We supply promotional toys to a supermarket chain that reopens our prices every spring.
For next season it wants a screw-together wheeled toy robot kit, which a child builds, poses and pushes by hand.

1. Volume: 100,000 kits a year.
2. Cost: no more than €2.60 a kit, bagged, with tooling written off over three years.
3. Users: children of five and up, building it without an adult. It must pass EN 71-1 and need no battery.
4. Tools: it must work with the two plastic tools that we already pack, a driver with a 5.3 mm square blade and a spanner with a 15.4 mm jaw.
5. Rolling: the wheels must turn, not slide, when it is pushed over a hard floor.
6. Standing: as first assembled, it stands unaided and doesn't tip on a 5° forward slope.
7. Posing: the head turns all round and the eyes swivel by finger. The neck swings at least 25° each way and stays where it is set.
8. Strength: it takes a child's push of 70 N between the wheels, and 0.5 N·m on any screw.
9. Drops: nothing breaks in a fall of 0.8 m onto a hard floor.
10. Built size: at most 150 mm wide, 160 mm long and 180 mm high, to suit the display tray.
11. Mass: at most 180 g, for the postal version.
12. Replay: the child must be able to rebuild the same pieces into things of their own.
13. The maker will be a general toy factory with plastics moulding, a tool room, printing, welding and light metalwork. It buys in wood parts, wire goods, hardware, textiles and packaging.

## Design

**What a child's hands ask for**

Two loads settle the stressed sections: 70 N pressed down between the wheels, so 35 N a wheel, and 0.5 N·m on a screw. The price and the volume point to moulded plastic throughout. At €2.60 I can't pay anyone to assemble it, and I want few tools, each making many pieces. Replay asks for the same thing: one hole, one thread and one nut everywhere.

**Two wheels and a tail**

Four wheels would stand without thought. But a wheel with its tyre, rim, pin, nut and pulleys is about 28 g by estimate. Two more would take a robot of about 140 g to 196 g, and dropping the 10 g tail doesn't bring that under 180 g. So it gets two wheels, and a tail whose end bracket drags as a skid.

The skid touches the floor 81 mm behind the axles, and the weight lies 9 mm behind them, so the skid carries a ninth of it, about 0.15 N. That is light enough to slide. The back slopes down at 33° on the body to keep the weight there. One more 35 mm link in the tail would break the length limit.

A steel rod through both wheels is the obvious axle. I prefer two stub pins: they use the kit's own nut and need no bought metal.

**One coarse thread**

Small steel screws are strong, but they are bought in, easily lost and don't suit the driver. I take a blunt plastic thread, 9 mm across with a 2.5 mm pitch, in 9.5 mm holes. Bolts and nuts are polypropylene (PP). The head is 16 mm across, with a square socket that tapers from 5.8 to about 5.45 mm for the 5.3 mm blade. The nut is 15 mm square for the spanner.

At 0.5 N·m the shank, 7.4 mm at the thread's root and cored to 4.6 mm, sees 500 × 3.7 / 250 = 7 MPa in shear. The nut has only five sixths of a turn of thread. Two opposed cores can then form it and pull straight out, with no unscrewing tool. With a torque factor of 0.3, the bolt pulls 500 / (0.3 × 9) = 185 N, which puts about 5 MPa of shear on that ridge's root.

Seven short bolts share one tool and thirteen nuts another. The head's pivot needs a longer bolt.

**Soft skin, hard bones**

A hard shell would need its own bosses and catches, and would take every fall on its corners. I make the arch, chest, back and tail link in a firm thermoplastic elastomer (TPE), about 90 Shore A, and bolt them to small PP brackets. Each bolt sinks about 0.2 mm into the soft piece, which acts as its spring washer and holds the pose by friction. That saves a separate spring at most joints.

Flat panels would have the cheapest tools, but the child would have to hold them bent while starting a screw. So the arch, chest and back are moulded in their bent shape. The arch needs four slides for its side holes and the back two; the chest needs none. The panels are 1.5 mm webs with 3.6 mm borders and rings, so that only the edges and the surrounds of the holes are thick.

One U bracket, 31 mm over its ears, does three jobs: head, axle carrier and skid. Pockets in it stop the nuts from turning. An L-shaped neck bracket, an angle behind the chest and a flat strip under the back complete the frame. All are PP. Their unused holes are there for replay.

**Wheels that come off by pinching**

The axle pin is the worst-loaded piece. If its flange has worked loose, 35 N at the wheel's middle acts 34 mm from the nut. On the cored thread that gives 1,190 × 3.7 / 136 = 32 MPa. PP would be near yield, so both kinds of pin are acetal. Split, barbed ends hold the wheels and the arm pulleys, and two fingers release them.

Each tyre is TPE, 55 mm across, stretched over a PP rim. A wheel carries about 0.6 N. With friction of 0.25 on the 9.2 mm journal, the drag is 0.6 × 0.25 × 4.6 = 0.7 N·mm. The tyre's grip at a friction of 0.4 gives 0.6 × 0.4 × 27.5 = 6.6 N·mm, so the wheels turn. The bearings run dry.

**A head that turns without undoing itself**

A plain bolted pivot that is forced while tight can undo its bolt. For the neck, carrier, chest, tail and skid I accept that: the child slackens the bolt, sets the pose and tightens it again. The head's weight needs little holding. Even a light 0.1 N·m gives 37 N of clamp, and so about 65 N·mm on one face, against under 6 N·mm from the head's weight. Turning the head twists the neck too, about a parallel axis, so the washers' friction must be shown to stay below the neck's.

The head has to turn freely at any time. Its 38 mm bolt carries two nuts jammed on each other, which turn with it, and three TPE washers keep the friction. A 7 mm pulley under the head lifts its tab over the neck bolt's 6.5 mm head, with 0.5 mm to spare.

The eyes are ABS cups with cemented lids. Each has a 6.6 mm ball that snaps into a soft TPE socket in the head's ear.

**Bagging and building**

Nothing is bought in but the resins, the cement and the bags, and there are no cables. The factory fits tyres to rims, cements the lids and bags the rest. The child then works in this order:

1. Bolt the strip, tail link and skid to the back.
2. Pin the back inside the arch with the arm pins.
3. Add the neck.
4. Bolt the chest to its angle and the carrier, and screw in the axles through arch and carrier.
5. Fit the head, then snap on the eyes, arm pulleys and wheels.

Every joint comes apart again by hand or with the two tools, except the lids.

**Against the brief**

1. Volume: not shown yet. Every piece is moulded, from 21 tools for 57 pieces, but their cavities and cycle times are still to be worked out.
2. Cost: not costed; resin, moulding, bagging and tooling over 300,000 kits must be summed first. The shared bolt, nut and bracket, the lack of metal and assembly by the child serve it. The slides for the bent pieces work against it.
3. Age and EN 71-1: to be tested. There is no battery.
4. Tools: met if the blade's corners are rounded by 0.3 mm, with a socket of at least 5.45 mm and 15 mm squares. Fingers must hold the head's inner nut while the spanner jams the outer, which is to be tried.
5. Rolling: met by the sum above; carpet is to be tried.
6. Standing: to be tested. With the weight an estimated 61 mm up, atan(9/61) is about 8°. Other poses may tip sooner.
7. Posing: met for the head and eyes. The neck is meant to swing 30° each way, but by 25° its foot must push the arch's soft edge about 6 mm aside, which may spring it back. So the foot must be cut back until it clears the band. The head turns all round and the eyes tilt about 30°. How long the soft washers keep their friction is to be tested.
8. Strength: the screws see about 7 MPa at 0.5 N·m. Under 70 N the carrier reaches an estimated 20 MPa and the wheels lean about 2°, so that is to be tested.
9. Drops: to be tested. The 2.8 mm eye stalks are the weak spot, and an eye should pull out of its socket at about 30 N. But 10 N across the cup puts 10 × 11 / 2.16 = 51 MPa in the stalk, past ABS's yield, so it must be thicker.
10. Size: met, at about 133 wide, 142 long and 161 mm high.
11. Mass: about 140 g by estimate, to be weighed.
12. Replay: met, through one hole and thread and the spare holes.
13. Maker: met. It moulds every piece and buys in only resin, cement and bags.

design.py (build123d, millimetres) builds the pieces and their assembly, and ends with product, the parts list, where each made piece names the folder of its shop programs. Its other words: bodies: what moves as one, the first standing still; joins: how the copies of a body hold; joints: a tree, each at 0 in the pose drawn; after: joints that move first; rolls: how it runs on the floor; order: each copy with the way it comes from, and how far; show: about six seconds of the product at work; along: threaded on before the wire is fixed; yearly: how many are made in a year; spec: the ratings, loads, sizes and flows of such a product; turn: leaves its place by turning; drives: what moves each axis. Part 1 of 2:

FILE: design.py
"""Screw-together wheeled toy robot: moulded brackets and soft panels, held by coarse plastic bolts and square nuts."""

import functools
import math

from build123d import *


# ---- The kit's standard: one hole, one thread, one nut
HOLE = 9.5
THREAD, PITCH, THREAD_DEPTH, FLANK = 9, 2.5, 0.8, 0.45
GROOVE_ROOT, RIDGE_TIP = 0.7, 0.5
NUT, NUT_HIGH, NUT_CORNER = 15, 5, 2.5
NUT_BORE, NUT_CREST, NUT_SWEEP = 9.4, 7.7, 300  # five sixths of a turn of thread
BACKLASH = 0.18  # of a nut along its bolt, to each side
CHANNEL = 15.4  # between the walls that keep a nut from turning
DRAFT = 0.6
SEAT_DRAFT, SEAT_RADIUS = 1.6, 6.3  # faces square to the axis of a split mould are shallow cones, and bear at this radius
EDGE = 0.6  # radius of the outer edges of brackets, nuts and soft bands
LEAD_IN = 0.4

# ---- Bolts
HEAD, HEAD_HIGH, HEAD_ROUND = 16, 6.5, 1.4
SOCKET, SOCKET_DEEP, SOCKET_TURN = 5.8, 5, 36
SHORT_SHANK, SHORT_PLAIN = 16.5, 2.3
LONG_SHANK, LONG_PLAIN = 38, 19.5
SHANK_CORE, TIP_WALL, TIP_CHAMFER = 4.6, 2, 1.2

# ---- Brackets
WIDTH, WALL, BEND, STEP = 22, 2.5, 1.6, 16
RIB, RIB_HIGH, RIB_INSET, RIB_PAST, TAB_RIB_PAST = 1.8, 1.2, 0.15, 3, 1.5
RECESS, RECESS_DEEP = 13, 0.5
SPAN, EAR, TAB_WIDTH, EAR_RIB, NUT_LEDGE = 31, 17.5, 20.5, 2, 1.3
LAND = 4.5  # the base round its nut's pocket: a level seat for a washer
HEEL, FOOT, FOOT_HOLE = 16.5, 20, 11  # the neck's foot ends ahead of the arm nuts, and swings past them
ANGLE_LEG, ANGLE_WIDE, ANGLE_WALL, ANGLE_HOLE = 32, 31, 4, 17.5
ANGLE_CORNER, ANGLE_EDGE = 3.5, 1.2
ANGLE_FLOOR = 2.4  # the nut's seat
STRIP_WIDE, STRIP_THICK, STRIP_STEP = 20, 3, 2 * STEP
STRIP_SLOT, STRIP_SLOT_LONG, STRIP_SLOT_STEP = 3, 14, 5.4

# ---- Soft pieces, as they lie flat; a firm TPE, about 90 Shore A
SOFT = 3
SQUEEZE = 0.2  # each bolt is drawn so far into a soft piece, which serves as its spring washer
WASHER, WASHER_THICK = 22, 4
LINK_WIDE, LINK_LONG = 18, 35
PANEL, WEB, BORDER, BORDER_ROUND = 3.6, 1.5, 2.6, 0.8
RING, RING_WIDE, SLOT_TRAVEL = 19, 3, 4.5
ARCH_WIDE, ARCH_A, ARCH_B, ARCH_ARM = 22.5, 56, 63, 39  # a half ellipse, and the angle of the arm holes on it
CHEST_HALF, CHEST_NARROW, CHEST_SIDE = 35, 17, 2
CHEST_TOP, CHEST_LOW, CHEST_BOTTOM = 15.5, 37, 51  # from its slots
BACK_HALF, BACK_NARROW, BACK_SIDE = 51, 31, 5
BACK_FRONT, BACK_REAR, BACK_PIN, BACK_HOLES, BACK_ROW = 13, 46, 38.5, 17, 31  # from its bolt

# ---- How the soft pieces bend
ARCH_AT_ARM, ARCH_AT_AXLE = 21, -28  # the band's way there: degrees from straight down toward the rear
ARCH_HELD = (5, 8, 9)  # degrees of the ellipse that lie flat on each side of the neck bolt, an arm pin, an axle
CHEST_FREE, CHEST_HELD, CHEST_CURL, CHEST_OPEN = 10, 6, 24, 15
BACK_FLAT, BACK_HEM, BACK_HEM_SLANT, BACK_TUCK = 7, 16, 22, 2.5
RAIL_STEP = 1.5

# ---- Pins, pulleys and wheels
JOURNAL, BORE, BARB, BARB_WIDE, FLOAT = 9.2, 9.6, 10.6, 8.2, 0.2
FLANGE_THICK, PIN_NECK, PIN_NECK_WIDE, COLLAR, COLLAR_THICK = 4, 6.5, 8.5, 14.5, 2.5
SHOULDER = FLANGE_THICK + PIN_NECK + COLLAR_THICK
PIN_WEB, PIN_EYE, PIN_POCKET = 2, 3, 4
PIN_CORE = 4
AXLE_SHANK, AXLE_PLAIN, AXLE_JOURNAL, AXLE_PRONG = 19, 4.7, 22, 19
ARM_SHANK, ARM_PLAIN, ARM_JOURNAL = 13, 2.2, 15
AXLE_SLOT, ARM_SLOT = 4.4, 3.4
AXLE_TIP, ARM_TIP, NOSE = 6, 4.2, 3  # the barbed ends, and their lead-in
PULLEY, PULLEY_WIDE, PULLEY_ROOT, PULLEY_LIP = 22.5, 7, 19.4, 1.4
TWIN_WIDE, TWIN_RIDGE = 14.5, 3.6
PULLEY_HUB, PULLEY_RIM, PULLEY_RIB, PULLEY_PAD, PULLEY_FLOOR = 12.6, 16.6, 1.4, 2.4, 2
TONGUE, SLIT, SLIT_REACH = 1.6, 1, 7.8
TYRE, TYRE_WIDE, TYRE_MOUTH, TYRE_LIP = 55, 26, 36, 44
BAND, BAND_RIBS, BAND_RIB_DEEP = 6.8, 200, 0.1
LUGS, LUG_HIGH, LUG_REACH, LUG_ROOT, LUG_TIP = 25, 0.8, 11.7, 5.5, 3.2
CROWN, TYRE_SHOULDER = 1.5, 2.6
TYRE_HOLLOW = 1.2  # its inside follows the crown
WALL_RING, WALL_RING_WIDE, WALL_RING_DEEP = 43, 0.8, 0.2  # a fine groove round the side wall
RIM, RIM_WIDE, RIM_BARREL, RIM_WALL = 48, 22, 42.6, 1.2  # under the tyre
RIM_FLANGE = RIM + 0.5  # it stretches the tyre
HUB_IN, HUB_OUT, HUB_RING, SPOKE = 8.3, 6, 21, 36

# ---- Eyes
EYE, EYE_DEEP, EYE_SIDE, EYE_WALL = 17.6, 11.5, 3.6, 1.4
LID, LID_THICK, LID_SKIRT, LID_PLAY = 16.4, 1.2, 2.5, 0.3
STALK, STALK_REACH = 2.8, 14
PLUG, PLUG_THICK, PLUG_STEP, PLUG_DISH, PLUG_BEAD, PLUG_BEAD_THICK = 14, 2.8, 0.3, 8.6, 10.6, 1.4
BALL, BALL_MOUTH, BALL_OUT = 6.6, 5.5, 0.1  # the mouth closes over the ball in the thick of the flange
PLUG_GRIP = 0.15  # a side: the soft socket's lip on the ball, and its shank in the ear
BALL_ROOM, BALL_PRESS = 0.3, 0.45  # the seat's wall stands clear of the ball, and its floor springs the ball against the lip

# ---- The pose: from the axle, before the body leans back onto its skid
NECK_Y, NECK_Z, NECK_LEAN = -13, 77, 30
ARM_X, ARM_Y, ARM_Z, ARM_FORWARD, ARM_UP = 24.5, 2.5, 52, 18, 3
ANGLE_Y, ANGLE_Z, ANGLE_LEAN, CARRIER_LEAN = -35.5, 34.5, 19, -2
BACK_Y, BACK_Z, BACK_SLOPE = 15, 73, 33  # flat enough for the weight to lie well behind the axles
NOSE_WASHERS, NOSE_NUT_TURN, NECK_NUT_TURN = 3, -25, 26
ARM_TURNS = {1: 16, -1: 0}
EYE_POSES = {1: (27, 7, 0), -1: (27, 0, 0)}  # rise, lean and turn of each stalk
WHEEL_TURNS = {1: (180, 0), -1: (0, 0)}  # of each rim and its tyre

AXLE_Z = TYRE / 2
SIDES = (1, -1)  # +X is the robot's left


def sin(degrees):
    return math.sin(math.radians(degrees))


def cos(degrees):
    return math.cos(math.radians(degrees))


def tan(degrees):
    return math.tan(math.radians(degrees))


def up(z):
    return Pos(0, 0, z)


def spun(degrees):
    return Rot(0, 0, degrees)


def sideways(origin, out):
    """A seat whose z is out and whose x points down."""
    out = Vector(out).normalized()
    return Plane(origin, x_dir=Vector(0, 0, -1) + out * out.Z, z_dir=out).location


# ---- The back slopes down to the tail, whose bracket is a skid. The body leans back until that stands on the floor.
FLIP = Rot(0, 180, 0)
BODY_TO_BACK = Pos(0, BACK_Y, BACK_Z) * Rot(-BACK_SLOPE, 0, 0)
BACK_TO_LINK = Pos(0, 2 * STRIP_STEP, SQUEEZE - PANEL / 2 - STRIP_THICK)
LINK_TO_TAIL = Pos(0, LINK_LONG)
TAIL_TO_SKID = up(-SOFT - WASHER_THICK) * FLIP
EAR_RADIUS = WIDTH / 2 - (EAR + 1) * tan(DRAFT)
SKID_EAR = (BODY_TO_BACK * BACK_TO_LINK * LINK_TO_TAIL * TAIL_TO_SKID * up(EAR)).position
LEAN = math.degrees(math.atan2(SKID_EAR.Z, SKID_EAR.Y) + math.asin((AXLE_Z - EAR_RADIUS) / SKID_EAR.length))
BODY = up(AXLE_Z) * Rot(-LEAN, 0, 0)

# ---- Seats: z points out along each bolt, toward its head
NECK = BODY * Pos(0, NECK_Y, NECK_Z) * Rot(90 - NECK_LEAN, 0, 0)
ARCH = NECK * up(-WALL - SOFT / 2)
NECK_TOP = NECK * Pos(0, 2 * STEP)
FACE = NECK_TOP * up(PULLEY_WIDE)
CARRIER = BODY * Rot(90 + CARRIER_LEAN, 0, 0) * up(EAR)  # the bracket between the axles
ANGLE = BODY * Pos(0, ANGLE_Y, ANGLE_Z) * Rot(90 + ANGLE_LEAN, 0, 0)
ARM_SEATS = {side: BODY * sideways((side * ARM_X, ARM_Y, ARM_Z), (side * cos(ARM_FORWARD), -sin(ARM_FORWARD), tan(ARM_UP))) for side in SIDES}
AXLE_SEATS = {side: BODY * sideways((side * SPAN / 2, 0, 0), (side, 0, 0)) * spun(side * CARRIER_LEAN) for side in SIDES}
LEG_SEATS = {side: Rot(0, side * 45, 0) * Pos(side * ANGLE_HOLE, 0) for side in SIDES}  # in the angle's own frame
BACK = BODY * BODY_TO_BACK
LINK = BACK * BACK_TO_LINK
TAIL = LINK * LINK_TO_TAIL


# ---- The middle surfaces of the arch, chest and back: their flat outlines, bent as the bolts hold them.
def blend(a, a_way, b, b_way, t):
    """The point t of the way along a smooth bend that leaves a along a_way and reaches b along b_way."""
    reach = (b - a).length / cos(a_way.get_angle(b_way) / 4) ** 2
    return a * ((1 + 2 * t) * (1 - t) ** 2) + a_way * (reach * t * (1 - t) ** 2) + b * (t * t * (3 - 2 * t)) + b_way * (reach * t * t * (t - 1))


def eased(t):
    t = min(max(t, 0), 1)
    return t * t * (3 - 2 * t)


def mirrored(point, side):
    return Vector(math.copysign(1, side) * point.X, point.Y, point.Z)


def on(seat, x, y):
    return seat.origin + seat.x_dir * x + seat.y_dir * y


def curled(u, flat, radius, angle=90):
    """Across and down, for a sheet that is flat for a way, curls through an angle, and runs on straight."""
    turn = min(max(u - flat, 0) / radius, math.radians(angle))
    run = max(u - flat, 0) - turn * radius
    return min(u, flat) + radius * math.sin(turn) + run * math.cos(turn), radius * (math.cos(turn) - 1) - run * math.sin(turn)


def arch_flat(angle, across):
    """A point of the flat band, and the way that the band runs there."""
    way = Vector(ARCH_A * cos(angle), -ARCH_B * sin(angle)).normalized()
    return Vector(ARCH_A * sin(angle), ARCH_B * (cos(angle) - 1)) + Vector(-way.Y, way.X) * across, way


ARCH_HOLES = (0, ARCH_ARM, 90)
ARCH_SEATS = [
    Plane.XY,
    Plane(ARCH.inverse() * ARM_SEATS[1] * up(-SOFT / 2) * spun(ARCH_AT_ARM)),
    Plane(ARCH.inverse() * AXLE_SEATS[1] * up(SOFT / 2) * spun(ARCH_AT_AXLE - CARRIER_LEAN)),
]


def arch_bent(angle, across):
    """Flat under each fastener, and twisting smoothly from one to the next."""

    def clamped(k, at):
        (hole, along), (point, way) = arch_flat(ARCH_HOLES[k], 0), arch_flat(at, across)
        seat, turned_along = ARCH_SEATS[k], lambda v: (v.dot(along), along.cross(v).Z)
        return on(seat, *turned_along(point - hole)), on(seat, *turned_along(way)) - seat.origin

    at = abs(angle)
    for k in (0, 1):
        leaves, reaches = ARCH_HOLES[k] + ARCH_HELD[k], ARCH_HOLES[k + 1] - ARCH_HELD[k + 1]
        if at <= leaves:
            return mirrored(clamped(k, at)[0], angle)
        if at < reaches:
            return mirrored(blend(*clamped(k, leaves), *clamped(k + 1, reaches), (at - leaves) / (reaches - leaves)), angle)
    return mirrored(clamped(2, at)[0], angle)


CHEST_FOLD = ANGLE_CORNER + PANEL / 2
CHEST_BOLT = CHEST_FOLD * math.pi / 4 + ANGLE_HOLE - ANGLE_CORNER
CHEST_FOOT = Plane(ANGLE.inverse() * CARRIER * up(WASHER_THICK + PANEL / 2))


def chest_bent(u, v):
    """In the angle's frame, v up from the slots: folded round the angle, and opening toward the carrier."""
    crest = lambda v: Vector(0, v, CHEST_FOLD - ANGLE_CORNER / cos(45))
    t = min(max((-v - CHEST_FREE) / (CHEST_LOW - CHEST_HELD - CHEST_FREE), 0), 1)
    if t == 0:
        spine = crest(v)
    elif t == 1:
        spine = on(CHEST_FOOT, 0, v + CHEST_LOW)
    else:
        spine = blend(crest(-CHEST_FREE), Vector(0, -1, 0), on(CHEST_FOOT, 0, CHEST_HELD), -CHEST_FOOT.y_dir, t)
    angle = 45 + (CHEST_OPEN - 45) * eased((-v - CHEST_FREE) / (CHEST_BOTTOM - CHEST_FREE))
    x, z = curled(abs(u), CHEST_HELD * eased(t), CHEST_FOLD + (CHEST_CURL - CHEST_FOLD) * eased(t), angle)
    return mirrored(spine + Vector(x, 0, z), u)


# Each side of the back rolls round a cone, from its flat middle into the plane of an arm's seat.
BACK_SEAT = Plane(BACK.inverse() * ARM_SEATS[1] * up(-SOFT - PANEL / 2))
BACK_CONE = math.degrees(math.atan(BACK_SEAT.z_dir.Y / (BACK_SEAT.z_dir.Z - 1)))
BACK_APEX = Vector(BACK_FLAT, (BACK_SEAT.origin - Vector(BACK_FLAT, 0)).dot(BACK_SEAT.z_dir) / BACK_SEAT.z_dir.Y)
BACK_AXIS = Axis((0, 0, 0), (0, cos(BACK_CONE), -sin(BACK_CONE)))
BACK_FAN = BACK_AXIS.direction.cross(BACK_SEAT.z_dir).get_angle(Vector(1, 0, 0)) * sin(BACK_CONE)


def back_bent(u, v):
    """v rearward from the bolt: curled inside the arch, and opening toward the tail. Its hem and front edge give way to the arch."""
    across, hem = curled(abs(u), BACK_PIN + NUT / 2 - v * tan(BACK_HEM_SLANT), BACK_HEM)
    tuck = BACK_TUCK * eased((abs(u) - BACK_FLAT) / (BACK_PIN - NUT / 2 - BACK_FLAT)) * eased((-v - NUT / 2) / BACK_FRONT)
    ray = Vector(across, v, hem - tuck) - BACK_APEX
    fan = min(max(math.degrees(math.atan2(ray.X, ray.Y)), 0), BACK_FAN)
    return mirrored(BACK_APEX + ray.rotate(Axis.Z, fan).rotate(BACK_AXIS, fan / sin(BACK_CONE)), u)


# Half of each flat outline (u, v, corner radius), and its holes (u, v, travel of a slot along u)
CHEST_CORNERS = [(CHEST_HALF, CHEST_TOP, 5), (CHEST_HALF, -CHEST_SIDE, 12), (CHEST_NARROW, -CHEST_BOTTOM, 9)]
CHEST_OPENINGS = [(0, -CHEST_LOW, 0)] + [(side * (CHEST_BOLT + SLOT_TRAVEL / 2), 0, SLOT_TRAVEL) for side in SIDES]
BACK_CORNERS = [(BACK_HALF, -BACK_FRONT, 5), (BACK_HALF, BACK_SIDE, 12), (BACK_NARROW, BACK_REAR, 8)]
BACK_OPENINGS = [(0, 0, 0)] + [(side * (BACK_PIN - SLOT_TRAVEL / 2), 0, SLOT_TRAVEL) for side in SIDES] + [(side * BACK_HOLES, BACK_ROW, 0) for side in SIDES]


# ---- Features that several pieces share
def rounded_polygon(points):
    """A face through (x, y) or (x, y, corner radius)."""
    face = Face(Wire.make_polygon([p[:2] for p in points]))
    for x, y, *radius in points:
        if radius:
            face = face.fillet_2d(radius[0], [face.vertices().sort_by_distance((x, y))[0]])
    return face


def half_section(points):
    """A face through (r, z), to revolve about Z."""
    return Plane.XZ * rounded_polygon(points)


def both_sides(half):
    return half + [(-x, *rest) for x, *rest in reversed(half) if x]


def both_ends(half):
    return half + [(r, -z, *rest) for r, z, *rest in reversed(half) if z]


def creases(part):
    """The edges at which two faces meet sharply."""
    normals = lambda edge: [face.normal_at(edge @ 0.5) for face in part.faces() if edge in face.edges()]
    return [edge for edge in part.edges() if (pair := normals(edge))[0].get_angle(pair[-1]) > 30]


def bolt_hole(deep, recess=False):
    """The kit's hole, from z = 0 down, with a lead-in or a shallow recess at its mouth."""
    r, over = HOLE / 2, 0.3
    if recess:
        mouth = [(RECESS / 2 + over, over), (RECESS / 2 - RECESS_DEEP, -RECESS_DEEP), (r, -RECESS_DEEP)]
    else:
        mouth = [(r + LEAD_IN + over, over), (r, -LEAD_IN)]
    return Solid.revolve(half_section([(0, over), *mouth, (r, -deep - over), (0, -deep - over)]), 360, Axis.Z)


def helical(section, turn=360):
    """A section (r, z) swept up a right-hand helix about Z."""
    return Solid.sweep(half_section(section), Edge.make_helix(PITCH, PITCH * turn / 360, THREAD / 2), is_frenet=True)


def thread_grooves(plain, shank):
    """One turn of groove for each pitch, from plain below the seat out past the tip."""
    r, over = THREAD / 2, 0.2
    mouth = GROOVE_ROOT / 2 + FLANK * (1 + over / THREAD_DEPTH)
    groove = helical(both_ends([(r - THREAD_DEPTH, GROOVE_ROOT / 2), (r + over, mouth)]))
    return [up(-plain - PITCH * (k + 1)) * groove for k in range(math.ceil((shank - plain) / PITCH + 0.5))]


def seat_cone(r):
    """The height of a head's or a flange's underside at this radius."""
    return (r - SEAT_RADIUS) * tan(SEAT_DRAFT)


def shank_tip(shank):
    return [(THREAD / 2, TIP_CHAMFER - shank), (THREAD / 2 - TIP_CHAMFER, 0.15 - shank), (0, -shank)]


def core_pin(d, start, end):
    """A blind hole along Z from start to end, with draft."""
    tip = d / 2 - abs(end - start) * tan(DRAFT)
    return Solid.revolve(half_section([(0, start), (d / 2, start), (tip, end, 0.5), (0, end)]), 360, Axis.Z)


def lug(wide, root, reach):
    """A tongue from y = root with a round end about (0, reach); it narrows by the draft."""
    r = wide / 2 - (reach - root) * tan(DRAFT)
    x, y = r * cos(DRAFT), reach + r * sin(DRAFT)
    with BuildSketch() as outline:
        with BuildLine():
            Polyline((-x, y), (-wide / 2, root), (wide / 2, root), (x, y))
            ThreePointArc((x, y), (0, reach + r), (-x, y))
        make_face()
    return outline.sketch


def lying_rib(plane, long, high=RIB_HIGH):
    """A rib that stands on a wall's face and runs along that plane's x."""
    with BuildPart() as bar:
        with BuildSketch(plane.offset(-WALL / 2)):
            Rectangle(long, RIB)
        extrude(amount=WALL / 2 + high)
        fillet(bar.edges().sort_by(Axis(plane.origin, plane.z_dir))[4:], EDGE)
    return bar.part


def upright_rib(x, y, start, end):
    """A rib along Z inside an ear or a foot; x and y are its faces at start, and it tapers toward end."""
    with BuildPart() as bar:
        for z in (start, end):
            lean = abs(z - start) * tan(DRAFT)
            with BuildSketch(Plane.XY.offset(z)), Locations((sum(x) / 2, sum(y) / 2)):
                RectangleRounded(abs(x[1] - x[0]) - 2 * lean, abs(y[1] - y[0]) - 2 * lean, EDGE + 0.2 - lean)
        loft(ruled=True)
    return bar.part


# ---- Fasteners
def bolt(shank, plain):
    """Its head bears on z = 0; the shank is cored from the floor of the square socket."""
    head = [(0, HEAD_HIGH), (HEAD / 2, HEAD_HIGH, HEAD_ROUND), (HEAD / 2, seat_cone(HEAD / 2), LEAD_IN), (THREAD / 2, seat_cone(THREAD / 2))]
    with BuildPart() as part:
        revolve(half_section(head + shank_tip(shank)), Axis.Z)
        with BuildSketch(Plane.XY.offset(HEAD_HIGH)):
            RectangleRounded(SOCKET, SOCKET, 0.7, rotation=SOCKET_TURN)
        extrude(amount=-SOCKET_DEEP, taper=2, mode=Mode.SUBTRACT)
        add(core_pin(SHANK_CORE, HEAD_HIGH - SOCKET_DEEP + 1, TIP_WALL - shank), mode=Mode.SUBTRACT)
        for groove in thread_grooves(plain, shank):
            add(groove, mode=Mode.SUBTRACT, clean=False)
    return part.part


def make_short_bolt():
    return bolt(SHORT_SHANK, SHORT_PLAIN)


def make_long_bolt():
    return bolt(LONG_SHANK, LONG_PLAIN)


def make_nut():
    """It bears on z = 0; its thread is one ridge, which passes the middle of its height on +X."""
    r, half = NUT_BORE / 2, NUT_HIGH / 2
    root = RIDGE_TIP / 2 + (r + 0.2 - NUT_CREST / 2) * FLANK / THREAD_DEPTH
    with BuildPart() as part:
        with BuildSketch():
            RectangleRounded(NUT, NUT, NUT_CORNER)
        extrude(amount=-NUT_HIGH)
        fillet(part.edges().filter_by(Plane.XY), EDGE)
        revolve(up(-half) * spun(180) * half_section(both_ends([(0, half + 0.2), (r + 0.5, half + 0.2), (r, half - 0.3)])), Axis.Z, mode=Mode.SUBTRACT)
        with Locations(up(-half - PITCH * NUT_SWEEP / 720) * spun(-NUT_SWEEP / 2)):
            add(helical(both_ends([(NUT_CREST / 2, RIDGE_TIP / 2), (r + 0.2, root)]), NUT_SWEEP))
    return part.part


def make_washer():
    with BuildPart() as part:
        revolve(half_section([(HOLE / 2, 0, LEAD_IN), (WASHER / 2, 0, LEAD_IN), (WASHER / 2, WASHER_THICK, LEAD_IN), (HOLE / 2, WASHER_THICK, LEAD_IN)]), Axis.Z)
    return part.part


def spanner_flange():
    """The square that a pin is turned by, with draft to both sides of the XZ plane."""
    with BuildPart() as flange:
        with BuildSketch(Plane.XZ):
            Rectangle(NUT, FLANGE_THICK, align=(Align.CENTER, Align.MIN))
        extrude(amount=NUT / 2, taper=DRAFT)
        fillet(flange.edges().group_by(Axis.Y)[0].filter_by(Axis.Z), NUT_CORNER)
        fillet([edge for edge in creases(flange.part) if edge.center().Y < -EDGE], EDGE)
        mirror(about=Plane.XZ)
    return flange.part


def pin(shank, plain, journal, tip, slot, prong=0):
    """A stub axle: thread below z = 0, then flange, cored neck, collar, and a journal of two barbed shells that part along X.
    Two fingers pinch them to take a wheel off. With prong, a web joins the shells up to that far from the tip, and runs on between them."""
    barb, collar, lean = SHOULDER + journal, FLANGE_THICK + PIN_NECK, (COLLAR - JOURNAL) / 2 * tan(SEAT_DRAFT)
    end, blank = barb + tip, BARB / 2 + 0.1
    nose = [(0, end + 0.1), (JOURNAL / 2 - 1.3, end, 0.5), (blank, end - NOSE), (blank, barb + (blank - JOURNAL / 2) * tan(SEAT_DRAFT)), (JOURNAL / 2, barb), (JOURNAL / 2, SHOULDER)]
    waist = [(COLLAR / 2, SHOULDER - lean, LEAD_IN), (COLLAR / 2, collar + 2 * lean, LEAD_IN), (PIN_NECK_WIDE / 2, collar), (PIN_NECK_WIDE / 2, FLANGE_THICK / 2), (THREAD / 2, FLANGE_THICK / 2)]
    across = lambda side, y: Plane((0, side * y, 0), x_dir=(-side, 0, 0), z_dir=(0, side, 0))
    with BuildPart() as part:
        revolve(half_section(nose + waist + shank_tip(shank)), Axis.Z)
        add(spanner_flange())
        for side in SIDES:
            with BuildSketch(across(side, PIN_WEB / 2)), Locations((0, FLANGE_THICK + PIN_NECK / 2)):
                RectangleRounded(PIN_POCKET, PIN_NECK - 1.4, EDGE)
            extrude(amount=PIN_NECK_WIDE / 2, taper=-2, mode=Mode.SUBTRACT)
            with BuildSketch(across(side, 0)), Locations((0, SHOULDER + 0.6)):
                RectangleRounded(slot, 2 * journal, 1.2, align=(Align.CENTER, Align.MIN))
            extrude(amount=BARB / 2 + 1, taper=-1, mode=Mode.SUBTRACT)
        with BuildSketch(Plane.XY.offset(barb - 1)):  # each barb is trimmed to an arc of the bore, so that all of it lets go at once
            Circle(COLLAR / 2)
            SlotOverall(BARB, BORE, mode=Mode.SUBTRACT)
            with Locations(*[(0, side * (BARB_WIDE / 2 + 1)) for side in SIDES]):
                Rectangle(BARB, 2)
        extrude(amount=tip + 2, mode=Mode.SUBTRACT)
        with Locations(Plane.XZ * Pos(0, FLANGE_THICK + PIN_NECK / 2)):
            Cylinder(PIN_EYE / 2, PIN_NECK_WIDE, mode=Mode.SUBTRACT)
        if prong:
            post = PIN_WEB / 2
            with BuildSketch(Plane.XZ):
                add(rounded_polygon(both_sides([(slot / 2 + 0.5, SHOULDER), (slot / 2 + 0.5, end - prong), (post, end - prong, 0.4), (post, end - 0.4, EDGE)])))
            extrude(amount=PIN_WEB / 2, both=True)
        add(core_pin(PIN_CORE, -shank - 1, FLANGE_THICK - TIP_WALL), mode=Mode.SUBTRACT)
        for groove in thread_grooves(plain, shank):
            add(groove, mode=Mode.SUBTRACT, clean=False)
    return part.part


def make_arm_pin():
    return pin(ARM_SHANK, ARM_PLAIN, ARM_JOURNAL, ARM_TIP, ARM_SLOT)


def make_axle_pin():
    return pin(AXLE_SHANK, AXLE_PLAIN, AXLE_JOURNAL, AXLE_TIP, AXLE_SLOT, AXLE_PRONG)


# ---- Brackets
def ear_inside(z):
    return SPAN / 2 - WALL + (z - EAR) * tan(DRAFT)


def make_u_bracket():
    """Its base stands on z = 0, with the ears along +Z and the tab toward -Y. A pocket in the base and a channel in each ear keep a nut from turning."""
    tall, inner, rim = EAR + WIDTH / 2 + 1, SPAN / 2 - WALL, WIDTH / 2 - RIB_INSET
    tab_rib = STEP + TAB_RIB_PAST - rim + RIB
    with BuildPart() as part:
        with BuildSketch(Plane.XZ):
            add(rounded_polygon(both_sides([(SPAN / 2, 0, BEND), (SPAN / 2, tall), (ear_inside(tall), tall), (ear_inside(WALL), WALL, 0.8)])))
        extrude(amount=WIDTH, both=True)
        extrude(Plane.YZ * lug(WIDTH, -1, EAR), amount=SPAN, both=True, mode=Mode.INTERSECT)
        fillet(creases(part.part), EDGE)
        with BuildPart() as tab:
            extrude(spun(180) * lug(TAB_WIDTH, WIDTH / 2 - 2, STEP), amount=WALL)
            fillet([edge for edge in tab.edges().filter_by(Plane.XY) if edge.center().Y < -WIDTH / 2], EDGE)
        with BuildSketch(Plane.XY.offset(WALL / 2)):
            Rectangle(2 * inner + WALL / 2, 2 * (rim - RIB_INSET))
        extrude(amount=LAND - WALL / 2, taper=DRAFT)
        with BuildSketch(Plane.XY.offset(WALL)):
            RectangleRounded(CHANNEL, CHANNEL, NUT_CORNER)
        extrude(amount=LAND, taper=-2, mode=Mode.SUBTRACT)
        for side in SIDES:
            for edge in SIDES:
                add(upright_rib((side * (inner - EAR_RIB - 0.3), side * (inner + WALL / 2)), (edge * CHANNEL / 2, edge * rim), WALL / 2, EAR + RIB_PAST))
            add(upright_rib((side * (inner - NUT_LEDGE - 0.2), side * (inner + 1)), (1 - rim, rim - 1), WALL / 2, EAR - NUT / 2 - LEAD_IN))
            add(lying_rib(Plane((side * (TAB_WIDTH / 2 - RIB / 2 - 2 * RIB_INSET), tab_rib / 2 - STEP - TAB_RIB_PAST, WALL), x_dir=(0, 1, 0)), tab_rib))
            with Locations(Pos(side * SPAN / 2, 0, EAR) * Rot(0, side * 90, 0)):
                add(bolt_hole(WALL), mode=Mode.SUBTRACT)
        with Locations(FLIP, Pos(0, -STEP) * FLIP):
            add(bolt_hole(WALL, recess=True), mode=Mode.SUBTRACT)
    return part.part


def foot_inside(z):
    return WALL - HEEL + (z + FOOT_HOLE) * tan(DRAFT)


def make_neck_bracket():
    """An L: the long leg's face is z = 0, with its first hole at the origin; the foot runs along -Z."""
    top, deep, rim = 2 * STEP, FOOT + 1, WIDTH / 2 - RIB_INSET
    rib_end = top - NUT / 3  # a nut turns freely at the top hole
    rib_long = rib_end + HEEL - WALL / 2
    with BuildPart() as part:
        with BuildSketch(Plane.YZ):
            add(rounded_polygon([(-HEEL, 0, BEND), (top, 0), (top, -WALL), (foot_inside(-WALL), -WALL, 0.8), (foot_inside(-deep), -deep), (-HEEL, -deep)]))
        extrude(amount=WIDTH, both=True)
        extrude(Plane.XZ * (spun(180) * lug(WIDTH, -1, FOOT - WIDTH / 2)), amount=top + HEEL, both=True, mode=Mode.INTERSECT)
        fillet([edge for edge in creases(part.part) if edge.center().Y < top - EDGE], EDGE)
        revolve(part.faces().sort_by(Axis.Y)[-1].split(Plane.YZ), Axis((0, top, 0), (0, 0, 1)), 180)
        for side in SIDES:
            add(lying_rib(Plane((side * (rim - RIB / 2 - 0.05), rib_end - rib_long / 2, -WALL), x_dir=(0, 1, 0), z_dir=(0, 0, -1)), rib_long))
            add(upright_rib((side * (rim - RIB - 0.2), side * rim), (WALL / 2 - HEEL, WALL - HEEL + RIB_HIGH + 0.3), -WALL / 2, WIDTH / 2 - FOOT - RIB_PAST))
        with Locations(*[(0, k * STEP) for k in range(3)]):
            add(bolt_hole(WALL), mode=Mode.SUBTRACT)
        with Locations(Pos(0, -HEEL, -FOOT_HOLE) * Rot(90, 0, 0)):
            add(bolt_hole(WALL, recess=True), mode=Mode.SUBTRACT)
    return part.part


def make_angle():
    """Its corner runs along Y and points to +Z; a channel inside each leg holds a nut. The legs thin toward their tips by the draft."""
    at = lambda along, inward, radius: ((along - inward) * cos(45), -(along + inward) * cos(45), radius)
    lean = ANGLE_LEG * tan(DRAFT)
    with BuildPart() as part:
        with BuildSketch(Plane.XZ):
            add(rounded_polygon(both_sides([at(0, 0, ANGLE_CORNER), at(ANGLE_LEG, 0, ANGLE_EDGE), at(ANGLE_LEG, ANGLE_WALL - lean, ANGLE_EDGE), at(ANGLE_WALL, ANGLE_WALL, 0.5)])))
        extrude(amount=ANGLE_WIDE / 2, both=True)
        fillet(creases(part.part), ANGLE_EDGE - 0.2)
        for side in SIDES:
            floor = LEG_SEATS[side] * spun(-side * 90) * up(-ANGLE_FLOOR) * Pos(0, -NUT / 2) * Rot(DRAFT, 0, 0)
            with BuildSketch(Plane(floor)):
                add(rounded_polygon(both_sides([(CHANNEL / 2, -0.3, 1.5), (CHANNEL / 2 + lean, ANGLE_LEG - 0.3)])))
            extrude(amount=ANGLE_FLOOR - ANGLE_WALL - 0.2, taper=-8, mode=Mode.SUBTRACT)
            with Locations(LEG_SEATS[side]):
                add(bolt_hole(ANGLE_FLOOR), mode=Mode.SUBTRACT)
    return part.part


def make_link_strip():
    """Its top is z = 0: three holes along Y, with a slot and two pockets between them."""
    with BuildPart() as part:
        with BuildSketch(), Locations((0, STRIP_STEP)):
            SlotCenterToCenter(2 * STRIP_STEP, STRIP_WIDE, rotation=90)
        extrude(amount=-STRIP_THICK)
        fillet(part.edges().filter_by(Plane.XY), EDGE)
        with Locations(*[(0, k * STRIP_STEP) for k in range(3)]):
            add(bolt_hole(STRIP_THICK), mode=Mode.SUBTRACT)
        for across, through in (((0,), True), ((-STRIP_SLOT_STEP, STRIP_SLOT_STEP), False)):
            with BuildSketch(Plane.XY.offset(-STRIP_THICK / 2)), Locations(*[(x, k * STRIP_STEP) for x in across for k in (0.5, 1.5)]):
                SlotOverall(STRIP_SLOT_LONG, STRIP_SLOT, rotation=90)
            extrude(amount=STRIP_THICK, both=through, taper=-2, mode=Mode.SUBTRACT)
    return part.part


# ---- Soft pieces
def round_end(wide):
    """Half a disc toward +Y, that ends a soft band."""
    return Solid.revolve(half_section(both_ends([(0, SOFT / 2), (wide / 2, SOFT / 2, EDGE)])), 180, Axis.Z)


def make_tail_link():
    """A flat band: its top is z = 0, and its two holes lie along +Y."""
    with BuildPart() as part:
        with BuildSketch(), Locations((0, LINK_LONG / 2)):
            SlotCenterToCenter(LINK_LONG, LINK_WIDE, rotation=90)
        extrude(amount=-SOFT)
        fillet(part.edges().filter_by(Plane.XY), EDGE)
        with Locations(Location(), LINK_TO_TAIL):
            add(bolt_hole(SOFT), mode=Mode.SUBTRACT)
    return part.part


@functools.cache
def point_and_normal(surface, u, v, step=0.001):
    point = surface(u, v)
    return point, (surface(u + step, v) - point).cross(surface(u, v + step) - point).normalized()


def lifted(surface, u, v, high):
    point, normal = point_and_normal(surface, u, v)
    return point + normal * high


def arch_section(surface, angle):
    """The plane across the band, x toward its outer edge and y out of the robot, and the band's width there."""
    point, normal = point_and_normal(surface, angle, 0)
    across = surface(angle, ARCH_WIDE / 2) - surface(angle, -ARCH_WIDE / 2)
    return Plane(point, x_dir=across, z_dir=across.cross(normal)), across.length


def arch_hole(surface, angle):
    """The middle of a hole: z out of the robot, y along the band toward its nearer end."""
    return arch_section(surface, angle)[0].location * Rot(-90, 0, 0) * spun(180 * (angle > 0))


def horseshoe(surface, flare=0):
    """A band with five holes; the middle one is at the origin, facing +Z. The arm holes may flare outward by an angle."""
    planes = [arch_section(surface, angle) for angle in range(-90, 91, 3)]
    with BuildPart() as part:
        loft([plane * rounded_polygon(both_sides([(wide / 2, SOFT / 2, EDGE), (wide / 2, -SOFT / 2, EDGE)])) for plane, wide in planes], clean=False)
        add([arch_hole(surface, side * 90) * round_end(ARCH_WIDE) for side in SIDES], clean=False)
        with Locations(*[arch_hole(surface, angle) * up(SOFT / 2) for angle in (-90, -ARCH_ARM, 0, ARCH_ARM, 90)]):
            add(bolt_hole(SOFT), mode=Mode.SUBTRACT, clean=False)
        if flare:
            with Locations(*[arch_hole(surface, side * ARCH_ARM) * up(-SOFT / 2) for side in SIDES]):
                add(Solid.make_cone(HOLE / 2 - 0.1, HOLE / 2 - 0.1 + 2 * SOFT * tan(flare), 2 * SOFT), mode=Mode.SUBTRACT, clean=False)
    return part.part


def make_arch():
    return horseshoe(arch_bent, flare=ARM_FORWARD + 1)  # under the pins' flanges, so that their slides draw


def rails_on(surface, outline):
    """Gives closed curves that follow a flat outline on a bent surface, each inset from the outline and lifted off the surface."""
    count = round(outline.length / RAIL_STEP)
    spots = [(outline.position_at(k / count), outline.tangent_at(k / count)) for k in range(count)]
    if sum(p.cross(way).Z for p, way in spots) < 0:
        spots = [(p, -way) for p, way in reversed(spots)]

    @functools.cache
    def rail(inset, high):
        points = [lifted(surface, p.X - way.Y * inset, p.Y + way.X * inset, high) for p, way in spots]
        return Wire([Edge.make_spline(points, periodic=True, parameters=[k / count for k in range(count + 1)])])

    return rail


def swept(rail, upper):
    """The faces of a section that is carried round an outline. upper is its half above the middle surface: runs of (inset, height), smooth within and joined by flats."""
    runs = upper + [[(inset, -high) for inset, high in reversed(run)] for run in reversed(upper)]
    spans = [run for run in runs if len(run) > 1] + [[a[-1], b[0]] for a, b in zip(runs, runs[1:])]
    return [face for span in spans for face in Shell.make_loft([rail(*p) for p in span], ruled=len(span) == 2).faces()]


def ring_outline(u, v, travel):
    with BuildSketch() as ring, Locations((u, v)):
        if travel:
            SlotOverall(RING + travel, RING)
        else:
            Circle(RING / 2)
    return ring.sketch.wire()


def panel(surface, corners, openings):
    """A web with a raised border, and a raised ring round each hole, on both faces."""
    outline = rounded_polygon(both_sides(corners)).outer_wire()
    box, top, web = outline.bounding_box(), PANEL / 2, WEB / 2
    spread = lambda a, b, count: [a + (b - a) * k / count for k in range(count + 1)]
    slope = lambda foot, crest: [(foot, web), (foot + (crest - foot) * 0.4, top - 0.25), (crest, top)]
    border, rings = rails_on(surface, outline), [rails_on(surface, ring_outline(*opening)) for opening in openings]
    faces = swept(border, [slope(BORDER, BORDER - 0.7), [(BORDER_ROUND, top), (0.25, top - 0.25), (0, top - BORDER_ROUND)]])
    for ring in rings:
        faces += swept(ring, [slope(0, 0.7), slope(RING_WIDE, RING_WIDE - 0.5)[::-1], [((RING - HOLE) / 2, web)]])
    across, along = spread(box.min.X, box.max.X, round(box.size.X / RAIL_STEP)), spread(box.min.Y, box.max.Y, round(box.size.Y / RAIL_STEP))
    for high in (web, -web):
        sheet = Shell.make_loft([Wire([Edge.make_spline([lifted(surface, u, v, high) for u in across], parameters=across)]) for v in along]).face()
        inside_and_scrap = sheet.split_by_perimeter(sheet.make_holes([border(BORDER, high)]).inner_wires()[0], Keep.BOTH)
        inside = min((face for side in inside_and_scrap for face in side.faces()), key=lambda face: len(face.edges()))
        faces.append(inside.make_holes([ring(0, high) for ring in rings]))
    with BuildPart() as part:
        add(Solid(Shell(faces)).fix(), clean=False)
    return part.part


def make_chest_panel():
    return panel(chest_bent, CHEST_CORNERS, CHEST_OPENINGS)


def make_back_panel():
    return panel(back_bent, BACK_CORNERS, BACK_OPENINGS)


# ---- Pulleys and wheels
def coring(face, deep, ribs=()):
    """A ring-shaped pocket in a pulley's face, parted by ribs at these angles; each swells to a round pad for an ejector."""
    with BuildPart() as pocket:
        with BuildSketch(face):
            Circle(PULLEY_RIM / 2)
            Circle(PULLEY_HUB / 2, mode=Mode.SUBTRACT)
            for angle in ribs:
                Rectangle(PULLEY, PULLEY_RIB, rotation=angle, align=(Align.MIN, Align.CENTER), mode=Mode.SUBTRACT)
                with Locations(spun(angle) * Pos(PULLEY_RIM / 2 - PULLEY_PAD / 6, 0)):
                    Circle(PULLEY_PAD / 2, mode=Mode.SUBTRACT)
        extrude(amount=-deep, taper=DRAFT)
    return pocket.solids()


def bore(start, waist, end):
    """A plain bearing with draft from its waist. Both ends are square, so that the barbs catch either way round; the lead-in is on the pin."""
    return [(BORE / 2 + abs(z - waist) * tan(DRAFT), z) for z in (end, waist, start)]


def make_pulley():
    """It stands on z = 0, its cored face; slits leave two tongues in the bore."""
    floor = PULLEY_WIDE - PULLEY_FLOOR
    half = [(PULLEY / 2, 0, LEAD_IN), (PULLEY / 2, PULLEY_LIP, LEAD_IN), (PULLEY_ROOT / 2, PULLEY_WIDE / 2 - 1.1, 1)]
    with BuildPart() as part:
        revolve(spun(90) * half_section(half + [(r, PULLEY_WIDE - z, corner) for r, z, corner in reversed(half)] + bore(0, floor, PULLEY_WIDE)), Axis.Z)
        add(coring(Plane(FLIP), floor), mode=Mode.SUBTRACT)
        with BuildSketch(Plane.XY.offset(floor)), Locations(*[(0, side * (TONGUE + SLIT) / 2) for side in SIDES]):
            RectangleRounded(2 * SLIT_REACH, SLIT, 0.3)
        extrude(amount=PULLEY_WIDE, both=True, taper=-DRAFT, mode=Mode.SUBTRACT)
    return part.part


def make_arm_pulley():
    """Three ridges and two grooves; it stands on z = 0 and is cored from both faces."""
    r, root, step = PULLEY / 2, PULLEY_ROOT / 2, (TWIN_WIDE - TWIN_RIDGE) / 2
    crests = [TWIN_RIDGE / 2 + k * step for k in range(3)]
    ridge = lambda z: [(r, z - 0.9, 1), (r, z + 0.9, 1)]
    groove = lambda z: [(root, z + step / 2 - 0.7, 0.8), (root, z + step / 2 + 0.7, 0.8)]
    rim = [(root, 0)] + ridge(crests[0]) + groove(crests[0]) + ridge(crests[1]) + groove(crests[1]) + ridge(crests[2]) + [(root, TWIN_WIDE)]
    with BuildPart() as part:
        revolve(half_section(rim + bore(0, TWIN_WIDE / 2, TWIN_WIDE)), Axis.Z)
        for face in (Plane.XY.offset(TWIN_WIDE), Plane(Rot(180, 0, 0))):
            add(coring(face, (TWIN_WIDE - PULLEY_FLOOR) / 2, (0, 120, 240)), mode=Mode.SUBTRACT)
    return part.part


def crown(z):
    """The radius over the lugs, z from the tyre's middle."""
    return TYRE / 2 - 0.15 - CROWN * (z / (TYRE_WIDE / 2)) ** 2


def casing(drop):
    """The tyre's section, with its tread drop below the tops of the lugs."""
    half, wall, edge = TYRE_WIDE / 2, RIM_WIDE / 2, crown(TYRE_WIDE / 2) - drop
    with BuildSketch(Plane.XZ) as outline:
        with BuildLine():
            ThreePointArc((edge, -half), (crown(0) - drop, 0), (edge, half))
            Polyline((edge, half), (TYRE_MOUTH / 2, half), (TYRE_MOUTH / 2, wall), (RIM / 2, wall))
            ThreePointArc((RIM / 2, wall), (RIM / 2 + TYRE_HOLLOW, 0), (RIM / 2, -wall))
            Polyline((RIM / 2, -wall), (TYRE_LIP / 2, -wall), (TYRE_LIP / 2, -half), (edge, -half))
        make_face()
        if drop:
            for r, z, radius in ((edge, half, TYRE_SHOULDER), (edge, -half, TYRE_SHOULDER - 0.6), (TYRE_MOUTH / 2, half, 1.5), (TYRE_LIP / 2, -half, EDGE)):
                fillet(outline.vertices().sort_by_distance((r, z, 0))[0], radius)
            with Locations((WALL_RING / 2, half)):
                Ellipse(WALL_RING_WIDE / 2, WALL_RING_DEEP, mode=Mode.SUBTRACT)
    return outline.sketch


def tread_lug():
    """One rounded lug on +X, from the band toward +Z."""
    root = BAND / 2 - 0.3
    with BuildPart() as one:
        with BuildSketch(Plane.YZ.offset(RIM / 2 - 1)):
            add(rounded_polygon(both_sides([(LUG_ROOT / 2 + 0.25, root), (LUG_ROOT / 2, root + 1.2, 1), (LUG_TIP / 2, LUG_REACH, LUG_TIP / 2 + 0.1)])))
        extrude(amount=TYRE - RIM)
        revolve(spun(-30) * casing(0), Axis.Z, 60, mode=Mode.INTERSECT)
        fillet([edge for edge in one.faces().sort_by(Axis.X)[-1].edges() if edge.center().Z > root + 0.05], LEAD_IN)
    return one.part


def make_tyre():
    """A shell about Z: the side wall is on +Z, a narrow lip on -Z. One pitch of the tread is drawn and repeated."""
    pitch, flanks, under = 360 / LUGS, 2 * BAND_RIBS // LUGS, RIM / 2 + TYRE_HOLLOW + 0.5
    polar = lambda r, angle: (r * cos(angle), r * sin(angle))
    one_lug = tread_lug()
    with BuildPart() as sector:
        revolve(spun(-pitch / 2) * casing(LUG_HIGH), Axis.Z, pitch)
        with BuildSketch():
            ribs = [polar(TYRE / 2 - BAND_RIB_DEEP * (k % 2), pitch * (k / flanks - 0.5)) for k in range(flanks + 1)]
            Polygon(*ribs, polar(under, pitch / 2), polar(under, -pitch / 2), align=None)
        extrude(amount=BAND / 2, both=True)
        add([one_lug, Rot(180, 0, 0) * one_lug])
    cuts = [Plane(spun(side * pitch / 2) * Plane.XZ.location) for side in SIDES]
    skin = [face for face in sector.faces() if not any(face.is_coplanar(cut) for cut in cuts)]
    with BuildPart() as part:
        add(Solid(Shell([spun(k * pitch) * face for k in range(LUGS) for face in skin])).fix())
    return part.part


def spoke_block(inner, outer, margin, floor):
    """A spoke's plan, drawn up from floor with draft; its sides lie margin inside the spoke's angle."""
    apex = margin / sin(SPOKE / 2)
    with BuildPart() as block:
        with BuildSketch(Plane.XY.offset(floor)):
            Polygon((apex, 0), *[(apex + RIM * cos(SPOKE / 2), side * RIM * sin(SPOKE / 2)) for side in (-1, 1)], align=None)
            with Locations(spun(180)):
                Circle(outer, mode=Mode.INTERSECT)
                Circle(inner, mode=Mode.SUBTRACT)
        extrude(amount=RIM_WIDE / 2 + 1, taper=DRAFT)
    return block.part


def make_rim():
    """About Z, the outer face on +Z. The web rises to three hollow spokes on each face."""
    half, barrel, ring, hub = RIM_WIDE / 2, RIM_BARREL / 2, HUB_RING / 2, BORE / 2 + RIM_WALL + 0.4
    t, boss, lean = RIM_WALL / 2, HUB_OUT - 1.5, lambda z: z * tan(DRAFT)
    roof = Pos(ring, 0, boss - 0.7) * Rot(0, -math.degrees(math.atan2(half - boss, barrel - ring)), 0)
    spoke = spoke_block(ring - t, barrel + t, 0, 0).split(Plane(roof), Keep.BOTTOM)
    hollow = spoke_block(ring + 0.6, barrel - 0.6, RIM_WALL - 0.1, -t - 0.1).split(Plane(roof * up(-RIM_WALL)), Keep.BOTTOM)
    places = [spun(start + 120 * k) * face for face, start in ((Location(), 0), (Rot(180, 0, 0), SPOKE + 8)) for k in range(3)]
    flange = [(barrel, t), (barrel + lean(half), half), (RIM_FLANGE / 2, half, EDGE), (RIM_FLANGE / 2, half - RIM_WALL), (barrel + RIM_WALL, half - RIM_WALL - 0.2)]
    inside = [(ring, -t), (ring - lean(boss), -boss), (ring - RIM_WALL + lean(boss), -boss), (ring - RIM_WALL, -t), (hub, -t)]
    hub_ends = [(hub - lean(HUB_IN), -HUB_IN)] + bore(-HUB_IN, 0, HUB_OUT)[::-1] + [(hub - lean(HUB_OUT), HUB_OUT)]
    with BuildPart() as part:
        revolve(spun(80) * half_section(both_ends(flange) + inside + hub_ends + [(r, -z) for r, z in reversed(inside)]), Axis.Z)
        add([place * spoke for place in places])
        add([place * hollow for place in places], mode=Mode.SUBTRACT)
        with BuildSketch(), PolarLocations(barrel + t, 4):  # ribs that carry the tread
            Rectangle(RIM / 2 - 0.2 - barrel - t, RIM_WALL, align=(Align.MIN, Align.CENTER))
        extrude(amount=half - t, both=True)
    return part.part


# ---- Eyes
def make_eye():
    """The ball is at the origin, the stalk runs along +X, and the cup opens toward +Z."""
    r, inner, dome = EYE / 2, EYE / 2 - EYE_WALL, EYE_DEEP - EYE_SIDE
    brim = r - EYE_SIDE * tan(DRAFT)
    with BuildPart() as part:
        with BuildSketch(Plane.XZ.shift_origin((STALK_REACH, 0, 0))):
            with BuildLine():
                Polyline((r, 0), (brim, EYE_SIDE - 0.3), (brim - 0.3, EYE_SIDE), (inner + 0.3, EYE_SIDE), (inner, EYE_SIDE - 0.3), (inner, EYE_SIDE - LID_SKIRT - 0.3), (inner - 0.1, 0))
                EllipticalCenterArc((0, 0), inner - 0.1, dome - EYE_WALL, start_angle=270, arc_size=90)
                EllipticalCenterArc((0, 0), r, dome, start_angle=270, arc_size=90)
                Line((0, -dome), (0, EYE_WALL - dome))
            make_face()
        revolve(axis=Axis((STALK_REACH, 0, 0), (0, 0, 1)))
        with BuildSketch(Plane.YZ):
            Circle(STALK / 2)
        extrude(amount=STALK_REACH - r + EYE_WALL / 2)
        Sphere(BALL / 2, rotation=(0, 90, 0))
    return part.part


def make_eye_lid():
    """It lies on z = 0, where it is cemented to the cup's brim; its skirt centres it."""
    r = (EYE - LID_PLAY) / 2 - EYE_WALL
    skirt = [(r, 0), (r, LEAD_IN - LID_SKIRT), (r - LEAD_IN, -LID_SKIRT), (r - LID_THICK, -LID_SKIRT), (r - LID_THICK - 0.1, 0)]
    with BuildPart() as part:
        revolve(half_section([(0, LID_THICK), (LID / 2, LID_THICK, 0.5), (LID / 2, 0), *skirt, (0, 0)]), Axis.Z)
    return part.part


def make_eye_socket():
    """Its flange lies on z = 0; it is tight in the ear, behind which a bead holds it. It grips the eye's ball between its lip and its floor."""
    r, through, room = HOLE / 2 + PLUG_GRIP, -WALL - 0.1, BALL / 2 + BALL_ROOM
    to_lip = lambda radius: math.sqrt(radius**2 - (BALL_MOUTH / 2) ** 2)
    end, lip = through - PLUG_BEAD_THICK, BALL_OUT + to_lip(BALL / 2 - PLUG_GRIP)
    bead = [(0, end), (HOLE / 2 - 0.3, end, LEAD_IN), (PLUG_BEAD / 2, through - 0.6, 0.3), (PLUG_BEAD / 2, through - 0.1), (r, through), (r, 0)]
    rim = [(PLUG / 2, 0), (PLUG / 2, PLUG_THICK / 2), (PLUG / 2 - PLUG_STEP, PLUG_THICK / 2), (PLUG / 2 - PLUG_STEP, PLUG_THICK, EDGE)]
    dish = [(PLUG_DISH / 2, PLUG_THICK), (PLUG_DISH / 2 - 0.2, PLUG_THICK - PLUG_STEP), (BALL_MOUTH / 2 + LEAD_IN, PLUG_THICK - PLUG_STEP), (BALL_MOUTH / 2, lip + 0.2), (BALL_MOUTH / 2, BALL_OUT), (0, BALL_OUT)]
    with BuildPart() as part:
        revolve(half_section(bead + rim + dish), Axis.Z)
        with BuildSketch(Plane.XZ):
            with Locations((0, lip - to_lip(room))):
                Circle(room)
            with Locations((0, BALL_OUT - BALL / 2 + BALL_PRESS)):
                Rectangle(BALL, BALL, align=Align.MIN, mode=Mode.INTERSECT)
        revolve(axis=Axis.Z, mode=Mode.SUBTRACT)
    return part.part

# ---- Where each copy lies
def screwed(seat, grip, plain, nut_turn=0, bolt_turn=None):
    """The places of a bolt and its nut, drawn tight on grip. One of the two turns is given, and the thread sets the other."""
    lead = (plain - grip - NUT_HIGH / 2 + BACKLASH) * 360 / PITCH
    bolt_turn = nut_turn - lead if bolt_turn is None else bolt_turn
    return seat * spun(bolt_turn), seat * up(-grip) * spun(bolt_turn + lead)


SOFT_TIGHT, PANEL_TIGHT, LAND_TIGHT = SOFT - SQUEEZE, PANEL - SQUEEZE, LAND - SQUEEZE
NOSE_HIGH = PULLEY_WIDE + LAND_TIGHT + NOSE_WASHERS * WASHER_THICK - SQUEEZE
SHORT_BOLTED = [
    screwed(NECK, WALL + SOFT_TIGHT, SHORT_PLAIN, NECK_NUT_TURN),
    *[screwed(ANGLE * LEG_SEATS[side] * up(PANEL_TIGHT), PANEL_TIGHT + ANGLE_FLOOR, SHORT_PLAIN) for side in SIDES],
    screwed(CARRIER * up(WASHER_THICK + PANEL_TIGHT), PANEL_TIGHT + WASHER_THICK + WALL, SHORT_PLAIN),
    screwed(BACK * up(PANEL / 2 - SQUEEZE), PANEL_TIGHT + STRIP_THICK, SHORT_PLAIN),
    screwed(LINK * up(STRIP_THICK - SQUEEZE), STRIP_THICK + SOFT_TIGHT, SHORT_PLAIN),
    screwed(TAIL * up(-SQUEEZE), SOFT_TIGHT + WASHER_THICK + WALL, SHORT_PLAIN),
]
# The head's pivot: two nuts are jammed on each other, and so turn with the bolt. The inner one slips on the neck's flat back, and the washers press it there
NOSE_LOCKED = screwed(NECK_TOP * up(NOSE_HIGH), NOSE_HIGH + WALL + NUT_HIGH, LONG_PLAIN, NOSE_NUT_TURN)
NOSE_BOLTED = NOSE_LOCKED[0], NOSE_LOCKED[1] * up(NUT_HIGH) * spun((NUT_HIGH - 2 * BACKLASH) * 360 / PITCH)
SPACERS = {side: AXLE_SEATS[side] * up(SOFT_TIGHT) for side in SIDES}
AXLES = [screwed(SPACERS[side] * up(PULLEY_WIDE), PULLEY_WIDE + SOFT_TIGHT + SPAN / 2 - ear_inside(EAR - NUT / 2 + EDGE), AXLE_PLAIN) for side in SIDES]
ARMS = [screwed(ARM_SEATS[side], SOFT + PANEL_TIGHT, ARM_PLAIN, bolt_turn=-ARM_TURNS[side]) for side in SIDES]
WHEELS = {side: SPACERS[side] * up(PULLEY_WIDE + SHOULDER + FLOAT + HUB_IN) * spun(side * (LEAN - CARRIER_LEAN)) for side in SIDES}
HUB_PULLEYS = {side: WHEELS[side] * up(HUB_OUT + FLOAT) * spun(90) for side in SIDES}
ARM_PULLEYS = {side: ARM_SEATS[side] * up(SHOULDER + FLOAT) for side in SIDES}
EARS = {side: FACE * Pos(side * SPAN / 2, 0, EAR) * Rot(0, side * 90, 0) for side in SIDES}
EYES = {side: FACE * Pos(side * (SPAN / 2 + BALL_OUT), 0, EAR) * spun(90 - side * (90 - rise)) * Rot(0, -lean, 0) * Rot(turn, 0, 0) for side, (rise, lean, turn) in EYE_POSES.items()}

if __name__ == "__main__":
    short_bolt, nut, washer, u_bracket, pulley = make_short_bolt(), make_nut(), make_washer(), make_u_bracket(), make_pulley()
    axle_pin, arm_pin, arm_pulley, tyre, rim = make_axle_pin(), make_arm_pin(), make_arm_pulley(), make_tyre(), make_rim()
    eye, eye_lid, eye_socket = make_eye(), make_eye_lid(), make_eye_socket()
    assembly = Compound(children=[
        ARCH * make_arch(),  # Arch-1
        ANGLE * make_chest_panel(),  # Chest panel-1
        BACK * make_back_panel(),  # Back panel-1
        ANGLE * make_angle(),  # Angle-1
        NECK * make_neck_bracket(),  # Neck bracket-1
        BACK * up(-PANEL / 2) * make_link_strip(),  # Link strip-1
        LINK * make_tail_link(),  # Tail link-1
        CARRIER * Rot(180, 0, 0) * u_bracket,  # U bracket-1
        FACE * u_bracket,  # U bracket-2
        TAIL * TAIL_TO_SKID * u_bracket,  # U bracket-3
        *[place * short_bolt for place, _ in SHORT_BOLTED],  # Short bolt
        NOSE_BOLTED[0] * make_long_bolt(),  # Long bolt-1
        *[place * nut for _, place in SHORT_BOLTED + [NOSE_BOLTED, NOSE_LOCKED]],  # Nut
        *[place * nut for _, place in AXLES + ARMS],  # Black nut
        *[FACE * up(LAND_TIGHT + k * WASHER_THICK) * washer for k in range(NOSE_WASHERS)],  # Washer
        TAIL * up(-SOFT - WASHER_THICK) * washer,  # Washer-4
        CARRIER * washer,  # Washer-5
        *[place * axle_pin for place, _ in AXLES],  # Axle pin
        *[place * arm_pin for place, _ in ARMS],  # Arm pin
        *[SPACERS[side] * pulley for side in SIDES],  # Pulley
        *[HUB_PULLEYS[side] * pulley for side in SIDES],  # Pulley
        NECK_TOP * pulley,  # Pulley-5
        *[ARM_PULLEYS[side] * arm_pulley for side in SIDES],  # Arm pulley
        *[WHEELS[side] * spun(WHEEL_TURNS[side][0]) * rim for side in SIDES],  # Rim
        *[WHEELS[side] * spun(WHEEL_TURNS[side][1]) * tyre for side in SIDES],  # Tyre
        *[EARS[side] * eye_socket for side in SIDES],  # Eye socket
        *[EYES[side] * eye for side in SIDES],  # Eye
        *[EYES[side] * Pos(STALK_REACH, 0, EYE_SIDE) * eye_lid for side in SIDES],  # Eye lid
    ])

WHITE, ORANGE, BLACK, GREY = "#f2f2f0 plastic", "#ff6a1e plastic", "#161616 plastic", "#747a7c plastic"
HANDS = {"left": (1, 1), "right": (-1, 2)}  # the side, and the number of its copies
BOLTS = {  # and the body that carries the nut of each
    "neck bolt": "body", "left chest bolt": "chest", "right chest bolt": "chest", "lower chest bolt": "carrier",
    "back bolt": "body", "link bolt": "tail", "tail bolt": "skid",
}
SLACK = 60  # degrees that a bolt is undone to free its pivot
NECK_SWING, HEAD_ROLL = 30, 60
CARRIER_BACK, CARRIER_FORWARD, CHEST_SWING, TAIL_SWING = 5, 48, 26, 104
STALK_UP, STALK_DOWN, STALK_SWING = 6, 56, 20
CLEAR = 120  # a move that takes a piece clear of the robot


def moulded(folder, material, finish, **more):
    return {"folder": folder, "material": material, "finish": finish, **more}


def thread(male, start, end):
    return [{"male": male, "d": THREAD, "pitch": PITCH, "from": [0, 0, -start], "to": [0, 0, -end]}]


def spot(place):
    return [round(v, 3) for v in place.position]


def out(place, long=1):
    return [round(v, 4) for v in Plane(place).z_dir * long]


def joint(name, base, place, **more):
    """About the z of a place; a hinge, unless another type is given."""
    return {"name": name, "type": "hinge", "on": base, "moves": name, "at": spot(place), "axis": out(place), **more}


def unscrews(name, base, places, shank, **more):
    """A screw joint between a bolt and its nut, as far as the half turn at which they part."""
    bolt_place, nut_place = places
    engaged = shank - (bolt_place.position - nut_place.position).length
    return joint(name, base, bolt_place, type="screw", pitch=PITCH, range=[0, 180 * math.ceil(2 * engaged / PITCH)], comes_out=True, **more)


def put(copy, place, travel=CLEAR):
    """Along the z of a place; against it, if travel is negative."""
    return {"put": [copy], "from": out(place, math.copysign(1, travel)), "travel": abs(travel)}


def screw_in(copy, place, travel=CLEAR):
    return {**put(copy, place, travel), "lead": PITCH, "at": spot(place)}


def bolted(number, way=FLIP):
    """One hand holds a nut behind its hole, and the other screws the bolt into it. The nut comes along the z of way."""
    bolt_place, nut_place = SHORT_BOLTED[number - 1]
    return put(f"Nut-{number}", nut_place * way), screw_in(f"Short bolt-{number}", bolt_place)


def slackened(*bolts):
    return {name: SLACK for name in bolts}


product = {
    "name": "Screw-together wheeled toy robot",
    "yearly": 100000,
    "pieces": {
        "Arch": moulded("arch", "TPE", "#fa5014 plastic"),
        "Chest panel": moulded("chest_panel", "TPE", "#0f84cc plastic"),
        "Back panel": moulded("back_panel", "TPE", "#7cc142 plastic"),
        "Tail link": moulded("tail_link", "TPE", GREY),
        "Washer": moulded("washer", "TPE", ORANGE),
        "Tyre": moulded("tyre", "TPE", GREY),
        "Eye socket": moulded("eye_socket", "TPE", BLACK),
        "Angle": moulded("angle", "PP", ORANGE),
        "Neck bracket": moulded("neck_bracket", "PP", WHITE),
        "U bracket": moulded("u_bracket", "PP", WHITE),
        "Link strip": moulded("link_strip", "PP", "#ffc814 plastic"),
        "Short bolt": moulded("short_bolt", "PP", ORANGE, threads=thread(True, SHORT_PLAIN, SHORT_SHANK - TIP_CHAMFER)),
        "Long bolt": moulded("long_bolt", "PP", ORANGE, threads=thread(True, LONG_PLAIN, LONG_SHANK - TIP_CHAMFER)),
        "Nut": moulded("nut", "PP", ORANGE, threads=thread(False, 0, NUT_HIGH)),
        "Black nut": moulded("nut", "PP", BLACK, threads=thread(False, 0, NUT_HIGH)),
        "Axle pin": moulded("axle_pin", "acetal (POM)", BLACK, threads=thread(True, AXLE_PLAIN, AXLE_SHANK - TIP_CHAMFER)),
        "Arm pin": moulded("arm_pin", "acetal (POM)", BLACK, threads=thread(True, ARM_PLAIN, ARM_SHANK - TIP_CHAMFER)),
        "Pulley": moulded("pulley", "PP", WHITE),
        "Arm pulley": moulded("arm_pulley", "PP", WHITE),
        "Rim": moulded("rim", "PP", WHITE),
        "Eye": moulded("eye", "ABS", WHITE),
        "Eye lid": moulded("eye_lid", "ABS", WHITE),
    },
